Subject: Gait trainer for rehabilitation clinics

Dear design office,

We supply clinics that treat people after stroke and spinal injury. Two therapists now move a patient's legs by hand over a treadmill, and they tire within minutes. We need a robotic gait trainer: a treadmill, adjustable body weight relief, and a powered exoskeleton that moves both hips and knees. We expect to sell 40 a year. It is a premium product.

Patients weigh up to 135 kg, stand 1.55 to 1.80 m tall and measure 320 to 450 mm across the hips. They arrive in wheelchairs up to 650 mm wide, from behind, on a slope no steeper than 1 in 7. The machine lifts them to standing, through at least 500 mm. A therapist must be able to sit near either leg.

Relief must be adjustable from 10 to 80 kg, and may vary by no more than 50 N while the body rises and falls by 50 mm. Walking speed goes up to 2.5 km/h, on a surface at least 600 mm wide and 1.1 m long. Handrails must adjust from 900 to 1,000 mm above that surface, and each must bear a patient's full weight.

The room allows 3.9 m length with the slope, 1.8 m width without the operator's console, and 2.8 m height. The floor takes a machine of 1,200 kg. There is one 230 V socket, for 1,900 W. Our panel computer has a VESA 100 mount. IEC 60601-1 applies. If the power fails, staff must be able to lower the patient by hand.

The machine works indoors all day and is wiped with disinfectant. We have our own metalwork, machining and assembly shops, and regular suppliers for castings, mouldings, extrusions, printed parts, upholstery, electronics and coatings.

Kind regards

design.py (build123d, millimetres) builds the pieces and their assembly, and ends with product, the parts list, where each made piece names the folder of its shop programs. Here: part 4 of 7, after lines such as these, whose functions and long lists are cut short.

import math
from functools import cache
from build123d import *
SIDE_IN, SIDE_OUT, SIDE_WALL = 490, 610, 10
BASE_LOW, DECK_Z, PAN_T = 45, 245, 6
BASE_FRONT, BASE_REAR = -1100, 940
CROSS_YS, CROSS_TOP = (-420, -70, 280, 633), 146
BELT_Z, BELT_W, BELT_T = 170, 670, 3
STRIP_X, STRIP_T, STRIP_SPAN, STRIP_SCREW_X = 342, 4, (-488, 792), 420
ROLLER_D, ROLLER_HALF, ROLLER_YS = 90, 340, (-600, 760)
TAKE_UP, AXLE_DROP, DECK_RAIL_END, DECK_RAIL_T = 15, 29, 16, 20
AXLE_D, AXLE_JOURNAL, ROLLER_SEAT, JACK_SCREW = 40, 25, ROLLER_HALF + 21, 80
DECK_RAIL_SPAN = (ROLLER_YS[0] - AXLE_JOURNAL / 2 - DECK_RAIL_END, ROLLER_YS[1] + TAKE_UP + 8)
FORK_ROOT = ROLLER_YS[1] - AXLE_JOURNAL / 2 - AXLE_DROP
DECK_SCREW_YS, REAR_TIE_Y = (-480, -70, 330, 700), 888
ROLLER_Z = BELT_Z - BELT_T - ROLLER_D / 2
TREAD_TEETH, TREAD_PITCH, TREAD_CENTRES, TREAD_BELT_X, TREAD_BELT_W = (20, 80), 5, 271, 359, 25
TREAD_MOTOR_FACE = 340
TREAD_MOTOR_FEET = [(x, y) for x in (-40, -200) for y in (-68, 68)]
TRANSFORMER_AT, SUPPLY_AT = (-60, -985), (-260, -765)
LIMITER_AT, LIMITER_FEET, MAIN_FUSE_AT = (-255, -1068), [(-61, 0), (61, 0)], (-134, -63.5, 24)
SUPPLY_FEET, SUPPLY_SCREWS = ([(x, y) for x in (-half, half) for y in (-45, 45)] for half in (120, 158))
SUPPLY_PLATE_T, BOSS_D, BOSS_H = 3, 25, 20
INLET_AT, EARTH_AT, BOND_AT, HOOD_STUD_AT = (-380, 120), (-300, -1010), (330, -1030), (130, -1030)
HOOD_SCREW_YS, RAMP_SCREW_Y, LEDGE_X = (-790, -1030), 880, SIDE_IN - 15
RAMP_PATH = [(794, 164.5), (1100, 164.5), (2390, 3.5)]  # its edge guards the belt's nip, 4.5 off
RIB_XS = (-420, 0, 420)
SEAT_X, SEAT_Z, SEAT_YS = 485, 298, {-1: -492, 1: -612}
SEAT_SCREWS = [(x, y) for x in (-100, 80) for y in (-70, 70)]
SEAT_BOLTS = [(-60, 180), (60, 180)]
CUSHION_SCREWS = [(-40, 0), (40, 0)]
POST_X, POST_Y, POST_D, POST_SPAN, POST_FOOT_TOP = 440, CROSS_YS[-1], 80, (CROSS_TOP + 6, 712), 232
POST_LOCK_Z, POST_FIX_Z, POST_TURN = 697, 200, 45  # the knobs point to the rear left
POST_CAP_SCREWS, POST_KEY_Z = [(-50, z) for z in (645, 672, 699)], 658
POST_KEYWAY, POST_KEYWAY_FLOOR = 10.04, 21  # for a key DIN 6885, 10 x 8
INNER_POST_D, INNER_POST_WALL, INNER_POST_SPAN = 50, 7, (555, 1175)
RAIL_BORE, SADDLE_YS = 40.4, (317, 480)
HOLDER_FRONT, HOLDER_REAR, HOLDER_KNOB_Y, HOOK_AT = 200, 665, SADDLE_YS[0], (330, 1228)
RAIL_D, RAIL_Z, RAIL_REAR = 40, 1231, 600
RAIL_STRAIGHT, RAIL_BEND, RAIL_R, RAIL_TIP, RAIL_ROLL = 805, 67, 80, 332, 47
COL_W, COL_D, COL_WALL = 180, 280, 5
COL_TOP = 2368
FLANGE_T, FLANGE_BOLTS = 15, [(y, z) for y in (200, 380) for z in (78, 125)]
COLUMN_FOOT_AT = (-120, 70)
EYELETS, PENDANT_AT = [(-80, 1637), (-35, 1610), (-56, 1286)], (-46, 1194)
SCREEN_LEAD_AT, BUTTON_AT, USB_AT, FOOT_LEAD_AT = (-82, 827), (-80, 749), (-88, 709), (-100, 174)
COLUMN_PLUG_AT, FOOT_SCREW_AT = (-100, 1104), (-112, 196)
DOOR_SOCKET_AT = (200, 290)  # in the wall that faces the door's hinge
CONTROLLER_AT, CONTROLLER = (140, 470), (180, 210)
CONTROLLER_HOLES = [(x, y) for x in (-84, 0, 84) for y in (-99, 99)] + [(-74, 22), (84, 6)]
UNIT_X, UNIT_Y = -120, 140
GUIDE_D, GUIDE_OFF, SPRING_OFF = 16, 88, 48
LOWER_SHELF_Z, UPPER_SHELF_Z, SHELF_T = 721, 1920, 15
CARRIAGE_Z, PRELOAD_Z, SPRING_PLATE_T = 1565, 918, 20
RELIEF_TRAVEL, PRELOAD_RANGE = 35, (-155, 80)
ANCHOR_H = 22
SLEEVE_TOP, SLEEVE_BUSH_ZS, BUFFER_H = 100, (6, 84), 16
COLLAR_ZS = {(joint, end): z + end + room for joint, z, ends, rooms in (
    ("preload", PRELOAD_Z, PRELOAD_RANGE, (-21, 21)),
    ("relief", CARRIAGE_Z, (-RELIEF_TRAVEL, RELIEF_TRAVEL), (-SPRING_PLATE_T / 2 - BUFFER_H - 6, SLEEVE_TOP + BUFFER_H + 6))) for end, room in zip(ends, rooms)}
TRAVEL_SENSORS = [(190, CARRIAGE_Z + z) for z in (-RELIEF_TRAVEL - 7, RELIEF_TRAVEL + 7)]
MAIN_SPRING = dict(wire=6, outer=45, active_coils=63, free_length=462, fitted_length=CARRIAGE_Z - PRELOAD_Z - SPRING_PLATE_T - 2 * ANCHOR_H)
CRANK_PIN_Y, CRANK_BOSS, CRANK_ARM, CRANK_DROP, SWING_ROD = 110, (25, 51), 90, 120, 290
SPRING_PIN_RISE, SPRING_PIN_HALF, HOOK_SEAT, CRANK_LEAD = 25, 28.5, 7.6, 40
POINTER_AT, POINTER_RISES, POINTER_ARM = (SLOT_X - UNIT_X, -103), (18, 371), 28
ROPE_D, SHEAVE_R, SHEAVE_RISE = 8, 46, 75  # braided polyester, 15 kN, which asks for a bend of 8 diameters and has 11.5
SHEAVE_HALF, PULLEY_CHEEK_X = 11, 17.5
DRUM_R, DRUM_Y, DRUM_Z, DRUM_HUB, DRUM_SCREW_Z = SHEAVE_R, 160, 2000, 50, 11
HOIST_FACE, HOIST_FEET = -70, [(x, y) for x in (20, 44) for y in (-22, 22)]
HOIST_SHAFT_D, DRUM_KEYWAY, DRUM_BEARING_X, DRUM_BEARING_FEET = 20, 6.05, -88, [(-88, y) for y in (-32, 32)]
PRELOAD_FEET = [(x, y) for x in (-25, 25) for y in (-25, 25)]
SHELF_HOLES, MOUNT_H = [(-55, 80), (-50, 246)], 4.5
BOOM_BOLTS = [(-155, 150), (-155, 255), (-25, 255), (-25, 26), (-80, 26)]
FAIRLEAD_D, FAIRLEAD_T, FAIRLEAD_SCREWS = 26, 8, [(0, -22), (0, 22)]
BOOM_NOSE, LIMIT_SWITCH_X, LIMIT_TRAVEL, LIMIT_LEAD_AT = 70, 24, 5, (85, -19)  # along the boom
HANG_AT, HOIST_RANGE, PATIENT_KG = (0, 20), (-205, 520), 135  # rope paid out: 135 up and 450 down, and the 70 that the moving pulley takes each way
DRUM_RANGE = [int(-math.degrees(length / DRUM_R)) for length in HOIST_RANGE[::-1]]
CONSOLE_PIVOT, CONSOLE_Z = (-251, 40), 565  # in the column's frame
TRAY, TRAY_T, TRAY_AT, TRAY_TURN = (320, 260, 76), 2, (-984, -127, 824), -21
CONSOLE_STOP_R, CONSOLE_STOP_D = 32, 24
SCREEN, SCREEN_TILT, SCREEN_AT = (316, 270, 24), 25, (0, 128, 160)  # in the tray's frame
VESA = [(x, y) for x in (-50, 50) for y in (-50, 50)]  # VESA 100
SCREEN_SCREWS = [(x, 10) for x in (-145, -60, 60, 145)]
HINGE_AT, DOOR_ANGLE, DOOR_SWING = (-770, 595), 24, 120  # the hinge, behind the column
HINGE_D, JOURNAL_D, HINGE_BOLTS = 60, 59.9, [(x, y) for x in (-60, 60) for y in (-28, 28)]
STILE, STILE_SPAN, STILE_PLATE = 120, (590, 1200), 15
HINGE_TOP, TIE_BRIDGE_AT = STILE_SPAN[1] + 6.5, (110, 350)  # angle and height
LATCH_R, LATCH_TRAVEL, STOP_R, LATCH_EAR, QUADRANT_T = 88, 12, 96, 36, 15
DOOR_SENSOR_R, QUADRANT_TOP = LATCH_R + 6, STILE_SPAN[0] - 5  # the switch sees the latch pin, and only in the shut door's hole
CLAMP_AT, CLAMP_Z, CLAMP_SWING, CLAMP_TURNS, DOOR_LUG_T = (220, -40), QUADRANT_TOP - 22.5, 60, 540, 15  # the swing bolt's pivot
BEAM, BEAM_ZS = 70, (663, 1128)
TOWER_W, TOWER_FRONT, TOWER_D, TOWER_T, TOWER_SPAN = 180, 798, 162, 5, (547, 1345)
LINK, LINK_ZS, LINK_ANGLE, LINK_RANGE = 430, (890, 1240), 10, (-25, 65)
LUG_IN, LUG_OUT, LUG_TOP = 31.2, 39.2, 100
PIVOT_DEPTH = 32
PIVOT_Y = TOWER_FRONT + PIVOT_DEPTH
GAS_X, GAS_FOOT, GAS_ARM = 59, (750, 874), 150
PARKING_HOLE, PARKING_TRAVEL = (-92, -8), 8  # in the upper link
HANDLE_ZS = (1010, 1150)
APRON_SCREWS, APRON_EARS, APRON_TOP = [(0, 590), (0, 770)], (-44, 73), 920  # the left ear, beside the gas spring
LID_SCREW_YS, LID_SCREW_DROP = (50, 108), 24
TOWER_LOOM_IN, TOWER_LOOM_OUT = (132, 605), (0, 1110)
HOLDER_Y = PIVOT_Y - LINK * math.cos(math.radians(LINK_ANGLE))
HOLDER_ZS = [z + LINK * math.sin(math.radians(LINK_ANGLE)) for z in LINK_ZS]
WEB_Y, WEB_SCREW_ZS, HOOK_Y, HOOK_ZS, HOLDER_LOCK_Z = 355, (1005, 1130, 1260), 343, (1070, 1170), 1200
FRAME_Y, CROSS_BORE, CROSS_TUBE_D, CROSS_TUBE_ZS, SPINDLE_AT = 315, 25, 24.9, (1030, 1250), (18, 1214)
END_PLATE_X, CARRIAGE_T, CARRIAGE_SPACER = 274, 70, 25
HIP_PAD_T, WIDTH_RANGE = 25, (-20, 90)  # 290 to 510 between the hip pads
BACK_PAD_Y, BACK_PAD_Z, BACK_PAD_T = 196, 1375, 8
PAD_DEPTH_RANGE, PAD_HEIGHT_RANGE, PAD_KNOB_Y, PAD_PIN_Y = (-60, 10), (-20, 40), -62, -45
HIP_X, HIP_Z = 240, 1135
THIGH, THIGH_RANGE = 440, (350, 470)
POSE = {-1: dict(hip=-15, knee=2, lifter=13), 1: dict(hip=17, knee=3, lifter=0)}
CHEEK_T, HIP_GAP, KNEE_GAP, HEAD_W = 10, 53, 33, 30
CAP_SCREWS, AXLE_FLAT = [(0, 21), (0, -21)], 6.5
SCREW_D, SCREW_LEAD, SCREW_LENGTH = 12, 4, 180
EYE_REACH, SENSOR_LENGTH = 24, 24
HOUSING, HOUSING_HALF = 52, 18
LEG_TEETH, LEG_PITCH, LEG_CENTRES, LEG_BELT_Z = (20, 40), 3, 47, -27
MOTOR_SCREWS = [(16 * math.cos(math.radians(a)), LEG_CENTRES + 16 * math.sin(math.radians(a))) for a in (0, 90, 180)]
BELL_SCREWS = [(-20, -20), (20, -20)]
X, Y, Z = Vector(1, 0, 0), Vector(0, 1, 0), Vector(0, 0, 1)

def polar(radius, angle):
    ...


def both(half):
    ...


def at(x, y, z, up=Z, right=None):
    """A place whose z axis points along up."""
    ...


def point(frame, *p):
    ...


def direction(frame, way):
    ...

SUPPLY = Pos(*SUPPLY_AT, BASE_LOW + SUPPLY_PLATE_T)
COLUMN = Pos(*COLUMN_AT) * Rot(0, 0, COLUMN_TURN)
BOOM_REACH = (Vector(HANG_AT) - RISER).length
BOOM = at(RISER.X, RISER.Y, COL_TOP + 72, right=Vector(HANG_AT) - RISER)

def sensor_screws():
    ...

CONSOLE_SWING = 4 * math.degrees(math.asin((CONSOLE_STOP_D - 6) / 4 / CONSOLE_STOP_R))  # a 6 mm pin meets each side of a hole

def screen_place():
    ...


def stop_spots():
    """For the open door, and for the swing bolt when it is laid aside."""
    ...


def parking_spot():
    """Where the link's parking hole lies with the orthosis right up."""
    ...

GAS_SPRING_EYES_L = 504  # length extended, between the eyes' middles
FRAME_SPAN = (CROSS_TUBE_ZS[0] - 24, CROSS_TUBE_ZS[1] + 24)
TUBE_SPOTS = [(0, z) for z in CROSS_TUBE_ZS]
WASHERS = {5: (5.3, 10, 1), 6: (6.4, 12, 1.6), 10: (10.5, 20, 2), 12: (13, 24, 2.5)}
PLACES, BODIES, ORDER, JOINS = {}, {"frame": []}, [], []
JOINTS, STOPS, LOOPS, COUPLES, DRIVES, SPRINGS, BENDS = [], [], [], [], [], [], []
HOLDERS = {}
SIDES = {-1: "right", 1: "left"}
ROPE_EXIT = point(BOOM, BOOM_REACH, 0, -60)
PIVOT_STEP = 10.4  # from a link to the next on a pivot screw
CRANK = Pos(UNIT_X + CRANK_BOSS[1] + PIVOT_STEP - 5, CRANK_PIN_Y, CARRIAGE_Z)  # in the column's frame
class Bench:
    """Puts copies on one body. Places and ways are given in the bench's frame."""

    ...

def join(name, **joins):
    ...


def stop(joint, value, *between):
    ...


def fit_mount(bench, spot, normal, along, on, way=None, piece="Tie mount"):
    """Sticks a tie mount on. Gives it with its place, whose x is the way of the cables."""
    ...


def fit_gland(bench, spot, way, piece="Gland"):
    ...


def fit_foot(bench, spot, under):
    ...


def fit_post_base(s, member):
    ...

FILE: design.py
def fit_treadmill():
    """The deck is built on the bench, where the endless belt slips over its side, and is then lowered between the side tubes."""
    base, deck, tubes = Bench(), Bench().aside(), []
    rail = deck.put("Deck rail", Pos(-LEDGE_X, 0, 0))
    members = [deck.put("Post member" if y == POST_Y else "Cross member", Pos(0, y, CROSS_TOP), X, weld=rail) for y in CROSS_YS]
    deck.put("Deck rail", Pos(LEDGE_X, 0, 0), X, weld=members)
    motor_y = ROLLER_YS[0] - TREAD_CENTRES
    pinion = at(TREAD_BELT_X, motor_y, ROLLER_Z, X)
    for name, y, out in zip(("drive roller", "idler roller"), ROLLER_YS, (-1, 1)):
        roller = Bench(name, at(0, y, ROLLER_Z, X), [])
        tubes.append(roller.put("Roller tube"))
        hubs = {s: roller.put("Roller hub", at(0, 0, s * ROLLER_HALF, Z * s), Z * s, weld=tubes[-1]) for s in SIDES}
        axle = roller.on("frame").put("Roller axle", travel=900)
        for s in SIDES:
            join(roller.bearing(6205, at(0, 0, s * ROLLER_SEAT, Z * s), Z * s, hubs[s], "frame", 150), press=axle)  # a push fit on 25 h6
            roller.on("frame").put("Roller spacer", at(0, 0, s * (ROLLER_HALF + 36), Z * s), Z * s, 150)
        if out < 0:
            roller.put("Roller pulley", Pos(0, 0, TREAD_BELT_X), Z, 160, press=hubs[1])
            Bench(steps=roller.steps).put("Treadmill drive belt", pinion * Rot(0, 0, -90), [Y * 15, X * 200])
        deck.fit(name, roller, [Y * AXLE_DROP, Z * 300] if out < 0 else Y)
        base.joint("treadmill" if out < 0 else name, "hinge", name, (0, y, ROLLER_Z), -X)
    deck.screws("Cap screw M8x40", [(x, DECK_RAIL_SPAN[0], ROLLER_Z) for x in both(LEDGE_X)], -Y, 100)
    deck.put("Running board", Pos(0, 0, CROSS_TOP), Z, 150)
    deck.put("Running belt", at(0, ROLLER_YS[0], ROLLER_Z, X, -Z), -X, 850)  # slack, with the idler at the root of its forks
    deck.screws("Cap screw M8x80", [(x, FORK_ROOT + JACK_SCREW, ROLLER_Z) for x in both(LEDGE_X)], Y, 100)  # they jack the idler back, to tension and track the belt
    base.fit("deck", deck, Z, 350)
    base.screws("Cap screw M6x80", [(x, y, CROSS_TOP) for x in both(LEDGE_X) for y in DECK_SCREW_YS], Z, 200)
    drive = base.aside()
    motor = drive.unit("Treadmill motor", "Treadmill rotor", "treadmill rotor", Pos(TREAD_MOTOR_FACE, motor_y, ROLLER_Z), Z)
    drive.on("treadmill rotor").put("Treadmill pinion", pinion, X, 40, press=motor[1])
    base.fit("treadmill motor", drive, [Y * 13, X * -40, Z * 300])
    base.screws("Cap screw M6x16", [(TREAD_MOTOR_FACE + x, motor_y + y, BASE_LOW + 10) for x, y in TREAD_MOTOR_FEET], Z)
    base.joint("treadmill rotor", "hinge", "treadmill rotor", (TREAD_MOTOR_FACE, motor_y, ROLLER_Z), -X)
    for s in SIDES:
        fit_post_base(s, members[-1])
        base.put("Deck strip", at(0, 0, BELT_Z - 2, Z * s, X * s), Z, 560)
    base.screws("Button screw M8x35", [(x, y, BELT_Z) for x in both(STRIP_SCREW_X) for y in CROSS_YS[:-1]], Z)
    COUPLES.append({"follows": "idler roller", "drive": "treadmill", "between": tubes[::-1], "belt": "Running belt-1"})
    COUPLES.append({"follows": "treadmill rotor", "drive": "treadmill", "between": ["Treadmill pinion-1", "Roller pulley-1"], "belt": "Treadmill drive belt-1"})
    DRIVES.append({"joint": "treadmill", "by": motor, "rated": 27, "peak": 55, "speed": 1100})  # 3.2 km/h; the servo limits the peak to what the toothed belt bears

    base.put("Transformer", Pos(*TRANSFORMER_AT, BASE_LOW), [Y * 25, Z * 250])
    base.screws("Washer M12", [(*TRANSFORMER_AT, BASE_LOW + 95)], Z)
    base.screws("Cap screw M12x120", [(*TRANSFORMER_AT, BASE_LOW + 95 + WASHERS[12][2])], Z, 150)
    supply = base.on(place=SUPPLY).aside()
    supply.put("Power supply")
    supply.put("Supply plate", way=-Z)
    supply.screws("Button screw M4x8", [(*p, -SUPPLY_PLATE_T) for p in SUPPLY_FEET], -Z)
    base.fit("supply", supply, Z, 250)
    base.on(place=SUPPLY).screws("Button screw M5x12", [(*p, 0) for p in SUPPLY_SCREWS], Z, 250)
    base.screws("Main fuse", [point(SUPPLY, *MAIN_FUSE_AT)], -Y, 30, Z * 250)
    base.put("Inrush limiter", Pos(*LIMITER_AT, BASE_LOW), Z, 250)
    base.screws("Button screw M4x8", [(LIMITER_AT[0] + x, LIMITER_AT[1] + y, BASE_LOW + 3) for x, y in LIMITER_FEET], Z, 250)
    base.put("Mains inlet", Pos(INLET_AT[0], BASE_FRONT - 4, INLET_AT[1]), -Y)
    base.screws("Button screw M3x8", [(INLET_AT[0] + x, BASE_FRONT - 7, INLET_AT[1]) for x in both(21)], -Y)
    base.screws("Earth stud", [(*spot, BASE_LOW) for spot in (EARTH_AT, BOND_AT)], Z)
    for name, spot, along in (("inlet", (-380, -945), Y), ("mains", (-250, -870), X), ("motor mains", (10, -815), X), ("motor control", (-30, -678), -X), ("control", (-425, -900), (-0.6, -0.8, 0))):
        HOLDERS[name] = fit_mount(base, (*spot, BASE_LOW), Z, along, "Floor pan-1", [Z * 250], "Large tie mount")


def fit_column():
    column = Bench("frame", COLUMN, [])
    shell = column.put("Column shell")
    sole = column.put("Column sole", Pos(0, 0, BASE_LOW), -Z, weld=shell)
    for shelf, z in (("Lower shelf", LOWER_SHELF_Z), ("Upper shelf", UPPER_SHELF_Z), ("Column head", COL_TOP)):
        column.put(shelf, Pos(0, 0, z), X, 200, weld=shell)
    lug = column.put("Rod lug", CRANK * Pos(0, CRANK_ARM, SWING_ROD), X, 200, weld="Upper shelf-1")
    column.put("Lug pin", CRANK * at(PIVOT_STEP, CRANK_ARM, SWING_ROD + SPRING_PIN_RISE, X), X, 200, weld=lug)
    flange = Bench(steps=column.steps).put("Column flange", Pos(-SIDE_OUT, 0, 0), X, weld=[shell, sole])
    column.put("Foot top", Pos(0, 0, DECK_Z), Z, weld=[shell, flange])
    column.put("Column frame", way=X, weld=shell)
    column.put("Console bracket", Pos(*CONSOLE_PIVOT, CONSOLE_Z), -X, weld=shell)
    fit_foot(column, COLUMN_FOOT_AT, BASE_LOW)
    for piece, (x, z) in (("Power button", BUTTON_AT), ("USB socket", USB_AT)):
        column.screws(piece, [(x, 0, z)], -Y)
        column.screws("Panel nut", [(x, COL_WALL, z)], Y, 40, X * 200)
    Bench().fit("column", column, -X)
    for y, z in FLANGE_BOLTS:  # from inside the column's foot, behind the lower panel
        head = Vector(-SIDE_OUT - FLANGE_T, y, z)
        Bench().put("Cap screw M12x35", at(*head, -X), [X * -50, column.point(-COL_W / 2, COL_D / 2, z) - head + X * 50, Z * 250, direction(COLUMN, X * 200)])


def fit_sheave(bench, name, place, spacer, way):
    wheel = bench.on(name, place).aside()
    sheave = wheel.put("Sheave")
    wheel.bearing(6201, at(0, 0, -1, -Z), -Z, sheave, bench.body)
    wheel.on(bench.body).put("Sheave shim")
    wheel.bearing(6201, Pos(0, 0, 1), Z, sheave, bench.body)
    for s in SIDES:
        wheel.on(bench.body).put(spacer, at(0, 0, 0, Z * s), Z * s)
    bench.fit(name, wheel, way, 160)


def fit_compensating_spring(frame, x):
    low, high = Vector(x, CRANK_ARM - CRANK_LEAD, -CRANK_DROP), Vector(x, CRANK_ARM, SWING_ROD + SPRING_PIN_RISE)
    along = (high - low).normalized()
    ends = [low - along * HOOK_SEAT, high + along * HOOK_SEAT]
    spring = frame.put("Compensating spring", at(*ends[0], along, along.cross(X)), X, 150)
    SPRINGS.append({"copy": spring, "from": ["bell crank", frame.point(*ends[0])], "to": ["frame", frame.point(*ends[1])]})


def fit_compensator():
    """Two springs past dead centre lift the carriage by 200 N at mid travel and 7 N more each mm.
    That cancels the main springs' rate, and keeps them stretched over the whole travel at the least relief."""
    frame = Bench("frame", COLUMN * CRANK)
    crank, rod = frame.on("bell crank").aside(), frame.on("swing rod", Pos(PIVOT_STEP, CRANK_ARM, 0)).aside()
    lever = crank.put("Bell crank")
    crank.put("Crank pin", at(PIVOT_STEP, CRANK_ARM - CRANK_LEAD, -CRANK_DROP, X), X, weld=lever)
    crank.screws("Needle bearing", [(0, 0, 0)], X, press=lever)
    frame.fit("bell crank", crank, X, 150)
    frame.on("carriage").screws("Pivot screw", [(PIVOT_STEP - 5, 0, 0)], X)
    fit_compensating_spring(frame, PIVOT_STEP - SPRING_PIN_HALF)
    rod.screws("Needle bearing", [(0, 0, 0), (0, 0, SWING_ROD)], X, press=rod.put("Swing rod"))
    frame.fit("swing rod", rod, X, 150)
    for body, z in ((crank.body, 0), (frame.body, SWING_ROD)):
        frame.on(body).screws("Pivot screw", [(2 * PIVOT_STEP - 5, CRANK_ARM, z)], X)
    fit_compensating_spring(frame, PIVOT_STEP + SPRING_PIN_HALF)
    frame.on("carriage").joint("bell crank", "hinge", crank.body, (0, 0, 0), X)
    frame.joint("swing rod", "hinge", rod.body, (PIVOT_STEP, CRANK_ARM, SWING_ROD), X)
    crank.loop(rod.body, (PIVOT_STEP, CRANK_ARM, 0), X)


def fit_relief():
    column = Bench("frame", COLUMN)
    unit = column.on(place=Pos(UNIT_X, UNIT_Y, 0))
    half = SPRING_PLATE_T / 2
    for spot in TRAVEL_SENSORS:
        column.put("Travel sensor", Pos(COL_WALL - COL_W, *spot), X, 250)
    column.screws("Cap screw M3x25", [(COL_WALL - COL_W + 20, *p) for p in sensor_screws()], X, 250)
    motor = unit.unit("Preload motor", "Preload output", "preload screw", Pos(0, 0, LOWER_SHELF_Z), X, 200)
    unit.screws("Cap screw M6x25", [(*p, LOWER_SHELF_Z + SHELF_T) for p in PRELOAD_FEET], Z, 40, X * 220)
    hoist_place = Pos(HOIST_FACE, DRUM_Y, DRUM_Z)
    winch = column.on(place=hoist_place).aside()
    hoist = winch.unit("Hoist motor", "Hoist shaft", "drum", Location(), X)
    drum = winch.on("drum").put("Hoist drum", at(-2, 0, 0, -X), -X, 100)
    winch.on("drum").screws("Set screw M6x10", [(-2 - DRUM_SCREW_Z, 0, -HOIST_SHAFT_D / 2 - 10)], -Z)
    winch.on("drum").screws("Shoulder screw 8x12", [(-2 - DRUM_SCREW_Z, 0, DRUM_HUB / 2 + 12)], Z)
    outer = winch.aside()
    join(outer.bearing(6004, at(DRUM_BEARING_X - 4, 0, 0, X), X, outer.put("Drum bearing block", Pos(DRUM_BEARING_X, 0, 0)), "drum"), press=hoist[1])
    winch.fit("drum bearing", outer, -X, 40)
    column.fit("winch", winch, [Z * 15, X * 220])
    column.screws("Cap screw M8x25", [(HOIST_FACE + x, DRUM_Y + y, UPPER_SHELF_Z) for x, y in HOIST_FEET], -Z)
    column.screws("Cap screw M6x30", [(HOIST_FACE + x, DRUM_Y + y, UPPER_SHELF_Z) for x, y in DRUM_BEARING_FEET], -Z, 120, X * 250)

    plates = {}
    for body, piece, z, way, pointer in (("spring seat", "Bottom plate", PRELOAD_Z, 1, "Load pointer"), ("carriage", "Top plate", CARRIAGE_Z, -1, "Travel pointer")):
        bench = unit.on(body, Pos(0, 0, z)).aside()
        plates[body] = bench.put(piece)
        if way < 0:
            for x in both(PULLEY_CHEEK_X):
                bench.put("Pulley cheek", Pos(x, 0, half), weld=plates[body])
            bench.put("Crank boss", Pos(0, CRANK_PIN_Y - UNIT_Y, 0), X, weld=plates[body])
            fit_sheave(bench, "moving pulley", at(0, 0, half + SHEAVE_RISE, X), "Pulley spacer", Z)
            bench.screws("Shoulder screw 12x40", [(20, 0, half + SHEAVE_RISE)], X)
            bench.screws("Lock nut M10", [(-20, 0, half + SHEAVE_RISE)], -X)
            for y in both(GUIDE_OFF):
                sleeve = bench.put("Guide sleeve", Pos(0, y, 0), press=plates[body])
                for level, end in zip(SLEEVE_BUSH_ZS, (-Z, Z)):
                    bench.screws("Guide bush", [(0, y, level)], end, glue=sleeve)
        else:
            nut, screw = bench.unit("Preload nut", "Preload screw", "preload screw", Location(), Z, 250, Pos(0, 0, LOWER_SHELF_Z - z))
            join(nut, press=plates[body])
            bench.screws("Guide bush", [(0, y, 0) for y in both(GUIDE_OFF)], Z, glue=plates[body])  # retaining compound
        bench.screws("Spring anchor", [(0, y, way * half) for y in both(SPRING_OFF)], Z * way)
        unit.fit(body, bench, [Z * 95, X * 220])
        unit.on(body).put(pointer, at(*POINTER_AT, z + half - 12, right=-Y), [Z * 20, (-1, 4.5, 0), Z * 110, Y * 30, X * 220], glue=plates[body])
    for y in both(SPRING_OFF):
        low = PRELOAD_Z + half + ANCHOR_H
        spring = unit.on("spring seat").put("Main spring", Pos(0, y, low), X, 200)
        SPRINGS.append({"copy": spring, "from": ["spring seat", unit.point(0, y, low)], "to": ["carriage", unit.point(0, y, low + MAIN_SPRING["fitted_length"])]})
    unit.on("preload screw").screws("Lock nut M10", [(0, 0, LOWER_SHELF_Z - 56)], -Z, 40, X * 220)
    for (joint, value), z in COLLAR_ZS.items():
        for y in both(GUIDE_OFF):
            if joint == "preload":
                pair = plates["spring seat"], unit.put("Guide collar", at(0, y, z, Z * -value), X, 200)
            else:  # a buffer on the collar's back catches a fall softly
                bench = unit.on(place=at(0, y, z, Z * value)).aside()
                pair = sleeve, bench.put("Relief buffer", at(0, 0, -6, -Z), -Z, glue=bench.put("Guide collar"))
                unit.fit(pair[1].lower(), bench, X)
        stop(joint, value, *pair)
    unit.screws("Guide rod", [(0, y, LOWER_SHELF_Z + SHELF_T) for y in both(GUIDE_OFF)], Z, 1660)
    lowest, *pinned = COLLAR_ZS.values()
    unit.screws("Set screw M6x8", [(GUIDE_D / 2 + 8, y, lowest) for y in both(GUIDE_OFF)], X, 200)
    unit.screws("Set screw M6x10", [(15, y, z) for y in both(GUIDE_OFF) for z in pinned], X, 200)
    unit.screws("Cap screw M8x25", [(0, y, LOWER_SHELF_Z) for y in both(GUIDE_OFF)], -Z, 80, X * 220)

    unit.joint("preload", "slide", "spring seat", (0, GUIDE_OFF, PRELOAD_Z), Z, range=PRELOAD_RANGE)
    unit.joint("preload screw", "hinge", "preload screw", (0, 0, LOWER_SHELF_Z), Z)
    unit.joint("relief", "slide", "carriage", (0, GUIDE_OFF, CARRIAGE_Z), Z, range=both(RELIEF_TRAVEL), holds_by="load")
    unit.on("carriage").joint("moving pulley", "hinge", "moving pulley", (0, 0, CARRIAGE_Z + half + SHEAVE_RISE), X)
    fit_compensator()
    COUPLES.append({"follows": "preload screw", "drive": "preload", "ratio": -90, "between": [screw, nut], "unit": True})
    DRIVES.append({"joint": "preload", "by": motor, "rated": 2200, "peak": 4000, "speed": 5, "brake": False})  # the screw locks itself

    boom = Bench("frame", BOOM, [])
    foot = Bench("frame", COLUMN, boom.steps).put("Boom foot", Pos(0, 0, COL_TOP))
    tube = boom.put("Boom", weld=foot)
    for name, x, out in (("column pulley", SHEAVE_R, -X), ("boom pulley", BOOM_REACH - SHEAVE_R, X)):
        fit_sheave(boom, name, at(x, 0, 0, Y), "Sheave spacer", out)
        boom.screws("Shoulder screw 12x80", [(x, -40, 0)], -Y, 110)
        boom.screws("Lock nut M10", [(x, 40, 0)], Y)
        boom.joint(name, "hinge", name, (x, 0, 0), Y)
    boom.screws("Fairlead", [(BOOM_REACH, 0, -60)], -Z)
    boom.screws("Button screw M4x16", [(BOOM_REACH + x, y, -60 - FAIRLEAD_T) for x, y in FAIRLEAD_SCREWS], -Z)
    limit = boom.on(place=Pos(BOOM_REACH + LIMIT_SWITCH_X, 0, -52))  # stops the harness under the boom, wherever the carriage stands
    limit.unit("Limit switch", "Limit plunger", "limit plunger", Location(), [Z * 30, X * 100])
    limit.joint("top limit", "slide", "limit plunger", (0, 0, -12), Z, range=[0, LIMIT_TRAVEL])
    HOLDERS["boom"] = fit_mount(boom, (BOOM_REACH + 41, -32, 20), Y, Z, tube, [Y * 3, X * 120])
    column.fit("boom", boom, Z)
    column.screws("Cap screw M12x30", [(*p, COL_TOP + 12) for p in BOOM_BOLTS], Z)
    winch.joint("drum", "hinge", "drum", (0, 0, 0), X, range=DRUM_RANGE)
    Bench().joint("hoist", "cord", "harness", ROPE_EXIT, -Z, range=HOIST_RANGE)
    COUPLES.append({"follows": "hoist", "drive": "drum", "ratio": -math.radians(DRUM_R), "drum": drum})  # the rope also runs by twice the carriage's travel
    DRIVES.append({"joint": "drum", "by": hoist, "rated": 80, "peak": 160, "speed": 36, "brake": True})  # after the worm; the motor's brake falls in without current


def fit_column_electrics():
    column = Bench("frame", COLUMN)
    wall = COL_WALL - COL_W
    spots = [(CONTROLLER_AT[0] + y, CONTROLLER_AT[1] + z) for y, z in CONTROLLER_HOLES]
    column.screws("Standoff", [(wall, *p) for p in spots], X)
    column.put("Controller board", at(wall + 6, *CONTROLLER_AT, X), X, 200)
    column.screws("Cap screw M3x6", [(wall + 7.6, *p) for p in spots], X)
    for name, (x, z) in (("console gland", SCREEN_LEAD_AT), ("foot gland", FOOT_LEAD_AT)):
        HOLDERS[name] = fit_gland(column, (x, 0, z), -Y, "Small gland")
    column.screws("Door socket", [(-COL_W, *DOOR_SOCKET_AT)], -X)
    column.put("USB stick", Pos(USB_AT[0], 0, USB_AT[1]), -Y, press="USB socket-1")  # held by the socket's springs
    for z in (1815, 1560, 1400, 1100, 830, 630):
        HOLDERS[f"column {z}"] = fit_mount(column, (SHELF_HOLES[1][0], COL_D - COL_WALL, z), -Y, -Z, "Column shell-1", [Y * -35, X * 200], "Large tie mount")
    HOLDERS["sensor"] = fit_mount(column, (-75, COL_D - COL_WALL, 1610), -Y, (0.8, 0, -0.6), "Column shell-1", [X * 25, Y * -35, X * 200], "Large tie mount")
    for name, spot, along in (("supply", (-COL_W + COL_WALL, 120, 270), Z), ("leads", (-COL_W + COL_WALL, 50, 290), Z)):
        HOLDERS[name] = fit_mount(column, spot, X, along, "Column shell-1", [X * 40, Z * 40, X * 210], "Large tie mount")
    column.screws("Eyelet", [(x, 0, z) for x, z in EYELETS], -Y)
    column.screws("Column plug", [(COLUMN_PLUG_AT[0], 0, COLUMN_PLUG_AT[1])], -Y, press="Column shell-1")
    column.screws("Button screw M4x8", [(FOOT_SCREW_AT[0], 0, FOOT_SCREW_AT[1])], -Y)
    column.put("Pendant", Pos(PENDANT_AT[0], 0, PENDANT_AT[1]), -Y, magnet="Column shell-1")


TRAY_PLACE = Pos(*TRAY_AT) * Rot(0, 0, TRAY_TURN)


def fit_console():
    column = Bench("frame", COLUMN * Pos(*CONSOLE_PIVOT, 0))
    arm = column.on("console").aside()
    knuckle = arm.put("Console knuckle", Pos(0, 0, CONSOLE_Z + 53))
    upright = arm.put("Console upright", Pos(34, 0, 0), weld=knuckle)
    top = arm.point(34, 0, TRAY_AT[2] + TRAY[2])
    reach = Bench("console", Pos(*top) * Rot(0, 0, TRAY_TURN), arm.steps)
    tube = reach.put("Console arm", weld=upright)
    tray = Bench("console", TRAY_PLACE, arm.steps)
    lid = tray.put("Tray top", Pos(0, 0, TRAY[2]), -Z, weld=tube)  # TIG
    body = tray.put("Tray body", way=-Z, weld=lid)
    shelf = tray.put("Tray shelf", Pos(0, 0, TRAY[2] - 20), -Y, 280, weld=body)
    back = tray.put("Tray back", Pos(0, TRAY[1], 0), -Z, weld=body)
    tray.put("Screen stand", way=-Y, travel=150, weld=lid)
    tray.put("Tray front", way=-Y, weld=[lid, body])
    reach.screws("Arm plug", [(0, 28, 20)], Y, press=tube)
    arm.put("Upright grommet", Pos(34, 0, 0), -Y, 20)
    screen = tray.on(place=screen_place())
    case, glass = screen.unit("Screen", "Screen glass", "console", Location(), Z)
    join(glass, glue=case)
    screen.screws("Button screw M3x8", [(x, -SCREEN[1] / 2, z) for x, z in SCREEN_SCREWS], -Y, 20)
    screen.screws("Cap screw M4x10", [(*p, -3) for p in VESA], -Z, 14)
    HOLDERS["tray"] = fit_mount(tray, (120, TRAY[1] + 2, 50), Y, -Z, back)
    tray.put("Keyboard", Pos(0, -2, TRAY[2] - 18), -Y, 170, rests=shelf)
    washer = column.put("Friction washer", Pos(0, 0, CONSOLE_Z + 50))
    pin = column.put("Dowel 6x24", Pos(*polar(CONSOLE_STOP_R, -CONSOLE_SWING / 2), CONSOLE_Z + 38), press="Console bracket-1")
    column.fit("console", arm, [Z * 20, Y * -200])
    column.screws("Cap screw M12x90", [(0, 0, CONSOLE_Z + 103)], Z, 100)
    column.screws("Lock nut M12", [(0, 0, CONSOLE_Z + 28)], -Z)
    column.joint("console", "hinge", "console", (0, 0, CONSOLE_Z + 53), Z, range=[-CONSOLE_SWING, 0], holds_by=[washer, knuckle])
    for angle in (-CONSOLE_SWING, 0):
        stop("console", angle, knuckle, pin)


def fit_pad(bench, kind):
    board = bench.put(f"{kind} board")
    bench.put(f"{kind} foam", glue=board)
    bench.put(f"{kind} cover", glue=board)  # drawn round the board's edge and stapled
    return board


def fit_ramp():
    base = Bench()
    ramp = base.aside()
    sheet = ramp.put("Ramp")
    for x in RIB_XS:
        ramp.put("Ramp rib", Pos(x, 0, 0), -Z, weld=sheet)
    for s in SIDES:
        ramp.put("Ramp kerb", Pos(s * (SIDE_IN + 0.5), 0, 0), X * s, weld=sheet)
    ramp.put("Ramp mat", glue=sheet)
    base.fit("ramp", ramp, Y, 300)
    base.screws("Button screw M6x16", [(x, RAMP_SCREW_Y, RAMP_PATH[0][1] + 2.5) for x in both(LEDGE_X)], Z)


def fit_seats():
    base = Bench()
    for s, name in SIDES.items():
        seat = Bench("frame", at(s * SEAT_X, SEAT_YS[s], SEAT_Z, right=X * s), [])
        fit_pad(seat, "Seat")
        seat.put("Seat bracket", way=-Z)
        seat.screws("Tapping screw 4.2x19", [(*p, -8) for p in SEAT_SCREWS], -Z)
        base.fit(f"{name} seat", seat, X * s, 300)
        base.screws("Cap screw M8x20", [(s * (SIDE_OUT + 8), SEAT_YS[s] + y, z) for y, z in SEAT_BOLTS], X * s)


STOP_PLACE = Pos(-POST_X, 28, RAIL_Z)


def fit_post(s):
    post = Bench("frame", Pos(s * POST_X, POST_Y, 0) * Rot(0, 0, POST_TURN))
    Bench().put("Post foot", Pos(s * POST_X, POST_Y, BELT_Z), Z, 560)
    Bench().screws("Button screw M4x8", [(s * POST_X, POST_Y + 44, POST_FIX_Z)], Y)
    rail = Bench("frame", Pos(s * POST_X, 0, 0), [])
    holder = rail.put("Rail holder", Pos(0, 0, INNER_POST_SPAN[1]))
    for y, way in zip(SADDLE_YS, (-Y, Y)):
        rail.put("Rail saddle", Pos(0, y, INNER_POST_SPAN[1]), way, 220, weld=holder)
    rail.put("Holder nose", Pos(0, HOLDER_FRONT, INNER_POST_SPAN[1]), -Y, weld=holder)
    rail.put("Holder cap", Pos(0, HOLDER_REAR, INNER_POST_SPAN[1]), Y, weld=holder)
    socket = rail.put("Holder socket", Pos(0, POST_Y, INNER_POST_SPAN[1] - 28), -Z, weld=holder)
    inner, cap = Bench("frame", post.frame, rail.steps), post.aside()
    stem = inner.put("Inner post", Rot(0, 0, 180), -Z, weld=socket)
    sleeve = cap.put("Post cap", Pos(0, 0, POST_SPAN[1]))
    cap.put("Post key", Pos(POST_KEYWAY_FLOOR + 0.2, 0, POST_KEY_Z), -Z, glue=sleeve)  # retaining compound
    cap.put("Post bush", Pos(0, 0, POST_SPAN[1]), press=sleeve)
    inner.fit(f"{SIDES[s]} post cap", cap, -Z)
    inner.put("Post guide", Pos(0, 0, INNER_POST_SPAN[0]), -Z)
    inner.put("Dowel 6x45", at(0, -22.5, INNER_POST_SPAN[0] + 14, Y), Y, press=stem)
    post.fit(f"{SIDES[s]} rail holder", rail, Z, 300)
    for turn, z in POST_CAP_SCREWS:
        post.on(place=Rot(0, 0, turn)).screws("Button screw M8x12", [(POST_D / 2, 0, z)], X)
    post.screws("Post knob", [(math.sqrt(INNER_POST_D ** 2 - POST_KEYWAY ** 2) / 2 + 22, 0, POST_LOCK_Z)], X)


def fit_handrail(s):
    rail = Bench("frame", Pos(s * POST_X, 0, 0))
    bar = rail.on(place=at(0, RAIL_REAR, RAIL_Z, -Y, direction(Rot(0, -s * RAIL_ROLL, 0), Z)))
    if s < 0:
        station = Bench("frame", STOP_PLACE)
        station.put("Stop clamp")
    tube = bar.put("Handrail", travel=620)
    tip = bar.on(place=Pos(RAIL_R, 0, RAIL_STRAIGHT) * Rot(0, RAIL_BEND, 0) * Pos(-RAIL_R, 0, RAIL_TIP))
    tip.put("Rail plug", press=tube)
    rail.screws("Star knob", [(0, HOLDER_KNOB_Y, RAIL_Z - RAIL_D / 2 - 40)], -Z)
    if s < 0:
        station.put("Clamp lever", at(-RAIL_D / 2 - 14, 0, 0, -X, Z), -X)
        station.unit("Stop box", "Stop button", "frame", Pos(0, 0, 32), Z)
        rail.put("Lead hook", Pos(-30, *HOOK_AT), Z)
        rail.screws("Button screw M4x8", [(-34, *HOOK_AT)], -X, 30)


DOOR = Pos(*HINGE_AT) * Rot(0, 0, DOOR_ANGLE)


def link_place(z):
    return Pos(0, PIVOT_Y, z) * Rot(-LINK_ANGLE, 0, 0)


def fit_door():
    hinge = Bench("frame", DOOR, [])
    flange = Bench(steps=hinge.steps).put("Hinge flange", Pos(*HINGE_AT, DECK_Z))
    post = hinge.put("Hinge post", weld=flange)
    quadrant = hinge.put("Latch quadrant", Pos(0, 0, QUADRANT_TOP), Z, 700, weld=post)
    side = hinge.on(place=Rot(0, 0, TIE_BRIDGE_AT[0]) * Pos(HINGE_D / 2, 0, TIE_BRIDGE_AT[1]))
    HOLDERS["post"] = {"tie": side.put("Tie bridge", way=X, weld=post), "at": side.point(20.5, 0, 0), "along": Z}
    pins = [hinge.put("Dowel 12x32", at(*spot, z, way), way, press=quadrant) for spot, z, way in zip(stop_spots(), (QUADRANT_TOP - 15, QUADRANT_TOP), (Z, -Z))]
    hinge.put("Door sensor", at(-DOOR_SENSOR_R, 0, QUADRANT_TOP - 7.5, X), -X)
    Bench().fit("hinge post", hinge, Y)
    Bench().screws("Cap screw M10x25", [(HINGE_AT[0] + x, HINGE_AT[1] + y, DECK_Z + 15) for x, y in HINGE_BOLTS], Z)

    stile = Bench("door", DOOR, [])
    tube = stile.put("Door stile")
    ends = [stile.put("Stile top", Pos(0, 0, z), Z * way, weld=tube) for z, way in ((STILE_SPAN[0], -1), (STILE_SPAN[1] - STILE_PLATE, 1))]
    ear = stile.put("Latch ear", Pos(0, 0, STILE_SPAN[0]), -X, weld=ends[0])
    beams = [stile.put("Door beam", Pos(0, 0, z) * Rot(45, 0, 0), X, weld=tube) for z in BEAM_ZS]
    lug = stile.put("Door lug", way=-Z, weld=beams[0])
    tower = Bench("door", Pos(0, TOWER_FRONT, 0), stile.steps)
    shell = tower.put("Tower shell", way=X, weld=beams)
    for z in LINK_ZS:
        for x in both(LUG_IN + 4):
            tower.put("Link lug", Pos(x, PIVOT_DEPTH, z), -Y, weld=shell)
    tower.put("Gas spring lug", Pos(GAS_X - 18, GAS_FOOT[0] - TOWER_FRONT, GAS_FOOT[1]), -Y, weld=shell)
    tower.put("Tower back", way=Y, weld=shell)
    for name, z, way in zip(("bottom", "top"), TOWER_SPAN, SIDES):
        cover = tower.aside()
        lid = cover.put("Tower lid", Pos(0, 0, z + 2 * way - 2))
        for x in both(TOWER_W / 2 - 8):
            cover.put("Lid lug", at(x, 0, z, Z * way, X * way), Z * -way, weld=lid)
        tower.fit(f"tower {name}", cover, Z * way)
        for s in SIDES:
            tower.screws("Button screw M5x12", [(s * TOWER_W / 2, y, z - way * LID_SCREW_DROP) for y in LID_SCREW_YS], X * s, 30)
    for end, z, way in zip(ends, STILE_SPAN, (-Z, Z)):
        stile.screws("Hinge bush", [(0, 0, z)], way, press=end)
    latch = stile.unit("Latch body", "Latch pin", "latch pin", Pos(-LATCH_R, 0, STILE_SPAN[0] + STILE_PLATE), Z)
    tower.put("Tower apron", way=-Y)
    tower.screws("Washer M5", [(x, -5, z) for x, z in APRON_SCREWS], -Y)
    tower.screws("Button screw M5x12", [(x, -6, z) for x, z in APRON_SCREWS], -Y)
    tower.put("Door handle", Pos(TOWER_W / 2, 95, 0), X)
    tower.screws("Cap screw M5x16", [(TOWER_W / 2 + 10, 95, z) for z in HANDLE_ZS], X)
    HOLDERS["tower in"] = fit_gland(tower, (-TOWER_W / 2, *TOWER_LOOM_IN), -X)
    HOLDERS["tower out"] = fit_gland(tower, (TOWER_LOOM_OUT[0], 0, TOWER_LOOM_OUT[1]), -Y)
    for name, x in (("beam", 165), ("beam end", 500)):
        HOLDERS[name] = fit_mount(stile.on(place=Pos(0, 0, BEAM_ZS[0]) * Rot(45, 0, 0)), (x, 0, -BEAM / 2), -Z, X, beams[0])
    frame = Bench("frame", DOOR)
    frame.fit("door", stile, Z, 700)
    pivot, seat = frame.on(place=Pos(*CLAMP_AT, CLAMP_Z)), (0, DOOR_LUG_T / 2 - CLAMP_AT[1], 0)
    bolt = pivot.on("swing bolt").put("Swing bolt", way=[X * 10, Y * -50, Z * -60])
    pivot.screws("Shoulder screw 12x30", [(0, 0, -7.5)], -Z)
    frame.screws("Lock nut M10", [(*CLAMP_AT, QUADRANT_TOP)], Z, 20, Y * -80)
    nut, = pivot.on("star nut").screws("Star nut", [seat], Y)
    frame.put("Hinge cap", Pos(0, 0, HINGE_TOP))
    frame.screws("Cap screw M12x25", [(0, 0, HINGE_TOP + 8)], Z)
    hanging = {f"{side} {name}": -POSE[s].get(name, 0) for s, side in SIDES.items() for name in ("hip", "knee", "thigh length")}
    stowed = {"star nut": CLAMP_TURNS, "swing bolt": CLAMP_SWING, "latch": LATCH_TRAVEL, "lift": LINK_RANGE[1] - LINK_ANGLE, **hanging}
    # The plunger finds the shut and the open place; the star nut then draws the shut door hard against the quadrant's arm, without play
    frame.joint("door", "hinge", "door", (0, 0, STILE_SPAN[0]), Z, range=[0, DOOR_SWING], after=stowed, holds_by=[nut, lug])
    pivot.joint("swing bolt", "hinge", "swing bolt", (0, 0, 0), -Z, range=[0, CLAMP_SWING], after={"star nut": CLAMP_TURNS}, holds_by=[nut, lug])
    pivot.on("swing bolt").joint("star nut", "screw", "star nut", seat, Y, range=[0, CLAMP_TURNS], pitch=COARSE[12])
    stile.joint("latch", "slide", "latch pin", (-LATCH_R, 0, STILE_SPAN[0] + STILE_PLATE), Z, range=[0, LATCH_TRAVEL])
    stop("door", 0, lug, quadrant)
    stop("door", DOOR_SWING, ear, pins[0])
    stop("swing bolt", 0, bolt, lug)
    stop("swing bolt", CLAMP_SWING, bolt, pins[1])


def pivot_bolt(bench, y, z):
    bench.screws("Pivot shim", [(LUG_OUT, y, z)], X, 80)
    bench.screws("Shoulder screw 16x80", [(LUG_OUT + 1.5, y, z)], X, 160)
    bench.screws("Lock nut M12", [(LUG_OUT + 1.5 - 80, y, z)], -X, 70)

def fit_parallelogram():
    door, holder, links = Bench("door"), Bench("pelvis"), []
    for name, z in zip(("lower link", "upper link"), LINK_ZS):
        link = Bench(name, link_place(z), [])
        links.append(link.put("Link"))
        for s in SIDES:
            link.screws("Link bush", [(s * 30, y, 0) for y in (0, -LINK)], X * s, press=links[-1])
        Bench(name, link.frame).fit(name, link, -Y, 120)
        pivot_bolt(door, PIVOT_Y, z)
        for s in SIDES:
            door.screws("Tower plug", [(s * TOWER_W / 2, PIVOT_Y, z)], X * s, snap="Tower shell-1")
    bench = holder.aside()
    bench.put("Holder web", Pos(0, WEB_Y, 0))
    for s in SIDES:
        cheek = bench.put("Holder cheek", Pos(s * (LUG_IN + 4), 0, 0), X * s)
        HOLDERS[f"{SIDES[s]} holder"] = fit_mount(bench, (s * LUG_OUT, 405, 1120), X * s, (0, -0.6, -0.8), cheek)
        bench.screws("Cap screw M6x20", [(s * LUG_OUT, WEB_Y + 6, z) for z in WEB_SCREW_ZS], X * s)
    holder.fit("holder", bench, -Y)
    for z in HOLDER_ZS:
        pivot_bolt(holder, HOLDER_Y, z)
    upper = Bench("upper link", link.frame)
    upper.screws("Gas spring stud", [(30, -GAS_ARM, 0)], X, 90)
    upper.screws("Washer M10", [(-30, -GAS_ARM, 0)], -X)
    upper.screws("Cap screw M10x16", [(-32, -GAS_ARM, 0)], -X)
    parking = door.on(place=Pos(-LUG_OUT, PIVOT_Y, LINK_ZS[1]) * at(0, *parking_spot(), -X))
    parking.unit("Parking body", "Parking pin", "parking pin", Location(), Z, 30)
    parking.joint("parking pin", "slide", "parking pin", (0, 0, 0), Z, range=[0, PARKING_TRAVEL])
    foot, head = Vector(GAS_X, *GAS_FOOT), upper.point(GAS_X, -GAS_ARM, 0)
    gas, length = Bench("gas tube", at(*foot, head - foot)), (head - foot).length
    gas.unit("Gas spring tube", "Gas spring rod", "gas rod", at(0, 0, 0, X, Z), X, moved=Pos(length - GAS_SPRING_EYES_L, 0, 0))
    door.screws("Shoulder screw 8x12", [foot + X * 6], X)
    upper.screws("Shoulder screw 8x12", [(GAS_X + 6, -GAS_ARM, 0)], X)
    travel = [a - LINK_ANGLE for a in LINK_RANGE]
    short = {f"{side} {name}": value for side in SIDES.values() for name, value in (("thigh plunger", 5), ("thigh length", THIGH_RANGE[0] - THIGH), ("knee", 68))}
    # The gas spring bears the orthosis, which floats up and down with the patient's pelvis; a plunger parks it at the top
    door.joint("lift", "hinge", "upper link", (0, PIVOT_Y, LINK_ZS[1]), -X, range=travel, after={**short, "right hip": 12, "left hip": -16, "drum": DRUM_RANGE[1], "parking pin": PARKING_TRAVEL}, holds_by="load")
    door.joint("lower link", "hinge", "lower link", (0, PIVOT_Y, LINK_ZS[0]), -X)
    upper.joint("holder", "hinge", "pelvis", (0, -LINK, 0), X)
    holder.loop("lower link", (0, HOLDER_Y, HOLDER_ZS[0]), X)
    door.joint("gas tube", "hinge", "gas tube", foot, X)
    gas.joint("gas rod", "slide", "gas rod", (0, 0, 250), Z)
    upper.loop("gas rod", (GAS_X, -GAS_ARM, 0), X)
    for value in travel:
        stop("lift", value, links[0], "Tower shell-1")


SPINDLES = {}


def fit_pelvis():
    frame = Bench("pelvis", Pos(0, FRAME_Y, 0))
    support = frame.aside()
    centre = support.put("Back support")
    support.screws("Dowel 10x80", [(-40, HOOK_Y - FRAME_Y, z) for z in HOOK_ZS], X, 90, press=centre)
    support.put("Dowel 8x20", Pos(0, PAD_PIN_Y, FRAME_SPAN[1] - 13), press=centre)
    frame.fit("back support", support, [Z * 20, Y * -100])
    frame.screws("Short star knob", [(0, WEB_Y + 12 - FRAME_Y, HOLDER_LOCK_Z)], Y, 120, X * 200)
    tubes = frame.screws("Cross tube", [(0, *p) for p in TUBE_SPOTS], X, 330)
    for z, way in zip(CROSS_TUBE_ZS, (-1, 1)):
        frame.screws("Set screw M6x10", [(0, 0, z + way * (CROSS_TUBE_D / 2 + 10))], Z * way)
    face = HIP_X - HIP_GAP / 2 - CHEEK_T - CARRIAGE_SPACER
    carriage_x = face - CARRIAGE_T / 2
    for s, side in SIDES.items():
        slide = frame.on(f"{side} hip frame")
        collar_x = s * (carriage_x - CARRIAGE_T / 2 + WIDTH_RANGE[0] - 6)
        collar = frame.screws("Width collar", [(collar_x, 0, CROSS_TUBE_ZS[1])], X * s, 215)
        frame.screws("Set screw M6x8", [(collar_x, CROSS_TUBE_D / 2 + 8, CROSS_TUBE_ZS[1])], Y)
        bench = slide.aside()
        carriage = bench.put("Hip carriage", Pos(s * carriage_x, 0, 0))
        for way in SIDES:
            bench.screws("Carriage bush", [(s * carriage_x + way * CARRIAGE_T / 2, *p) for p in TUBE_SPOTS], X * way, press=carriage)
        nut, spindle = bench.unit("Width nut", "Width spindle", f"{side} handwheel", at(s * face, *SPINDLE_AT, X * s), X * s, 120, Pos(0, 0, END_PLATE_X - face))
        join(nut, press=carriage)
        slide.fit(f"{side} carriage", bench, X * s, 185)
        frame.put("End plate", Pos(s * (END_PLATE_X + 6), 0, 0), X * s, 50)
        for tube, spot in zip(tubes, TUBE_SPOTS):
            frame.screws("Tube plug", [(s * (END_PLATE_X + 12), *spot)], X * s, press=tube)
        frame.screws("Set screw M8x10", [(s * (END_PLATE_X + 6), 0, CROSS_TUBE_ZS[1] + CROSS_TUBE_D / 2 + 10)], Z)
        under = CROSS_TUBE_ZS[0] - CROSS_TUBE_D / 2
        frame.screws("Ball knob screw", [(s * (END_PLATE_X + 6), 0, under)], -Z)
        lock = f"{side} width lock"
        slide.on(lock).screws("Ball knob screw", [(s * carriage_x, 0, under)], -Z)
        slide.joint(lock, "screw", lock, (s * carriage_x, 0, FRAME_SPAN[0] + 5), -Z, range=[0, 180], pitch=COARSE[8])
        SPINDLES[s] = spindle
        frame.joint(f"{side} width", "slide", slide.body, (s * carriage_x, 0, CROSS_TUBE_ZS[1]), X * s, range=WIDTH_RANGE, after={lock: 180}, holds_by=[spindle, nut])
        frame.joint(f"{side} handwheel", "hinge", f"{side} handwheel", (s * (END_PLATE_X + 6), *SPINDLE_AT), X * s)
        COUPLES.append({"follows": f"{side} handwheel", "drive": f"{side} width", "ratio": -120, "between": [spindle, nut], "unit": True})
        stop(f"{side} width", WIDTH_RANGE[0], carriage, collar[0])
        stop(f"{side} width", WIDTH_RANGE[1], nut, spindle)
    pad = Bench("pelvis", at(0, BACK_PAD_Y, BACK_PAD_Z, -Y, Z), [])
    fit_pad(pad, "Cushion")
    pad.put("Pad plate", way=-Z)
    pad.screws("Tapping screw 4.2x19", [(*p, -BACK_PAD_T) for p in CUSHION_SCREWS], -Z)
    Bench("pelvis", frame.frame, pad.steps).put("Back pad bracket", way=Y)
    pad.screws("Pad knob", [(0, 0, -2 * BACK_PAD_T)], -Z)
    frame.fit("back pad", pad, Z)
    frame.screws("Short star knob", [(0, PAD_KNOB_Y, FRAME_SPAN[1] + BACK_PAD_T)], Z, 30, X * 150)


ACTUATORS = {}


def fit_actuator(name, parent, trunnion, child, eye, way):
    """Builds one drive aside and slips its eye into the next link's fork."""
    pivot, pin = parent.point(0, *trunnion), child.point(0, *eye)
    length = (pin - pivot).length
    case = Bench(f"{name} housing", at(*pivot, pin - pivot), [])
    nut, screw, rotor = (case.on(f"{name} {part}") for part in ("nut", "screw", "rotor"))
    housing = case.put("Nut housing")
    spindle = case.aside()
    sleeve = spindle.on(nut.body).put("Nut sleeve")
    first = spindle.bearing(6004, at(0, 0, -6, -Z), Z, housing, nut.body, 60)
    spindle.on(nut.body).put("Bearing spacer")
    case.fit(f"{name} spindle", spindle, -Z, 80)  # pressed in by the outer ring; the second bearing by both its rings at once
    join(sleeve, press=[first, case.bearing(6004, Pos(0, 0, 6), Z, housing, nut.body)])
    motor = case.unit("Leg motor", "Leg rotor", rotor.body, Pos(0, LEG_CENTRES, 6 - HOUSING_HALF), Z)
    case.screws("Button screw M3x10", [(*p, -HOUSING_HALF) for p in MOTOR_SCREWS], -Z)
    nut.put("Sleeve nut", Pos(0, 0, HOUSING_HALF))
    wheel = nut.put("Nut pulley", Pos(0, 0, LEG_BELT_Z), -Z, press=sleeve)
    pinion = rotor.put("Motor pulley", Pos(0, LEG_CENTRES, LEG_BELT_Z), -Z, glue=motor[1])  # the flat drives it; retaining compound spares the motor's bearings a press
    belt = case.put("Leg belt", Pos(0, 0, LEG_BELT_Z), "wound")  # hooked over the motor's pulley and wound onto the other, with the motor slid in
    shoulder = Pos(0, 0, length - EYE_REACH - SENSOR_LENGTH)
    ball = nut.unit("Ball nut", "Ball screw", screw.body, Location(), -Z, 180, shoulder)
    bell = case.put("Nut bell", way=-Z, travel=140)
    case.screws("Cap screw M4x30", [(*p, -39) for p in BELL_SCREWS], -Z)
    case.put("Knee guide cylinder" if name.endswith("knee") else "Guide cylinder", way=-Z, travel=100, glue=bell)
    screw.put(f"{name.split()[1].title()} stop ring", shoulder, press=ball[1])
    sensor = screw.put("Force sensor", shoulder)
    end = screw.put("Drive eye", Pos(0, 0, length))
    screw.put("Needle bearing", at(0, 0, length, X), X, press=end)
    parent.fit(f"{name} actuator", case, way)
    parent.joint(f"{name} trunnion", "hinge", case.body, (0, *trunnion), X)
    case.joint(f"{name} stroke", "slide", screw.body, (0, 0, -46), Z)
    case.joint(nut.body, "hinge", nut.body, (0, 0, 0), Z)
    case.joint(rotor.body, "hinge", rotor.body, (0, LEG_CENTRES, 0), Z)
    screw.loop(child.body, (0, 0, length), X)
    COUPLES.append({"follows": nut.body, "drive": f"{name} stroke", "ratio": -360 / SCREW_LEAD, "between": ball, "unit": True})
    COUPLES.append({"follows": rotor.body, "drive": nut.body, "between": [pinion, wheel], "belt": belt})
    ACTUATORS[name] = dict(frame=case.frame, motor=motor[0], sensor=sensor, housing=housing, length=length)
    return motor


def fit_joint_cheek(bench, piece, gap, way, child):
    """A cheek with its ball bearing. Gives the cheek and the bearing's inner ring."""
    cheek = bench.put(piece, Pos(way * (gap + CHEEK_T) / 2, 0, 0), X * way, 40)
    return cheek, bench.bearing(6002, at(way * gap / 2, 0, 0, X * way), X * way, cheek, child, 20)


def fit_joint_caps(bench, gap, s, child, axle):
    face = gap / 2 + CHEEK_T
    for way in (-s, s):
        bench.put("Bearing cap", at(way * face, 0, 0, X * way), X * way, 20)
        bench.screws("Button screw M3x10", [(way * (face + 4), *p) for p in CAP_SCREWS], X * way, 20)
    body, shaft = bench.unit("Potentiometer", "Potentiometer shaft", child, at(s * (face + 4), 0, 0, X * s), X * s, 30)
    join(shaft, press=axle)
    return body


def fit_trunnion(bench, name, spot, way, cheek):
    bench.put("Needle bearing", at(way * (HIP_GAP + CHEEK_T) / 2, *spot, X), X * way, 20, press=cheek)
    bench.on(f"{name} housing").screws("Pivot screw", [(way * (HOUSING / 2 + 10.8), *spot)], X * way, 30)


LEGS = {}


def leg_benches(s, steps=ORDER):
    side, pose = SIDES[s], POSE[s]
    hip = Bench(f"{side} hip frame", Pos(s * HIP_X, 0, HIP_Z), steps)
    thigh = hip.on(f"{side} thigh", Rot(-pose["hip"], 0, 0))
    knee = thigh.on(f"{side} knee frame", Pos(0, 0, -THIGH))
    shank = knee.on(f"{side} shank", Rot(pose["knee"], 0, 0))
    return hip, thigh, knee, shank, shank.on(f"{side} ankle")
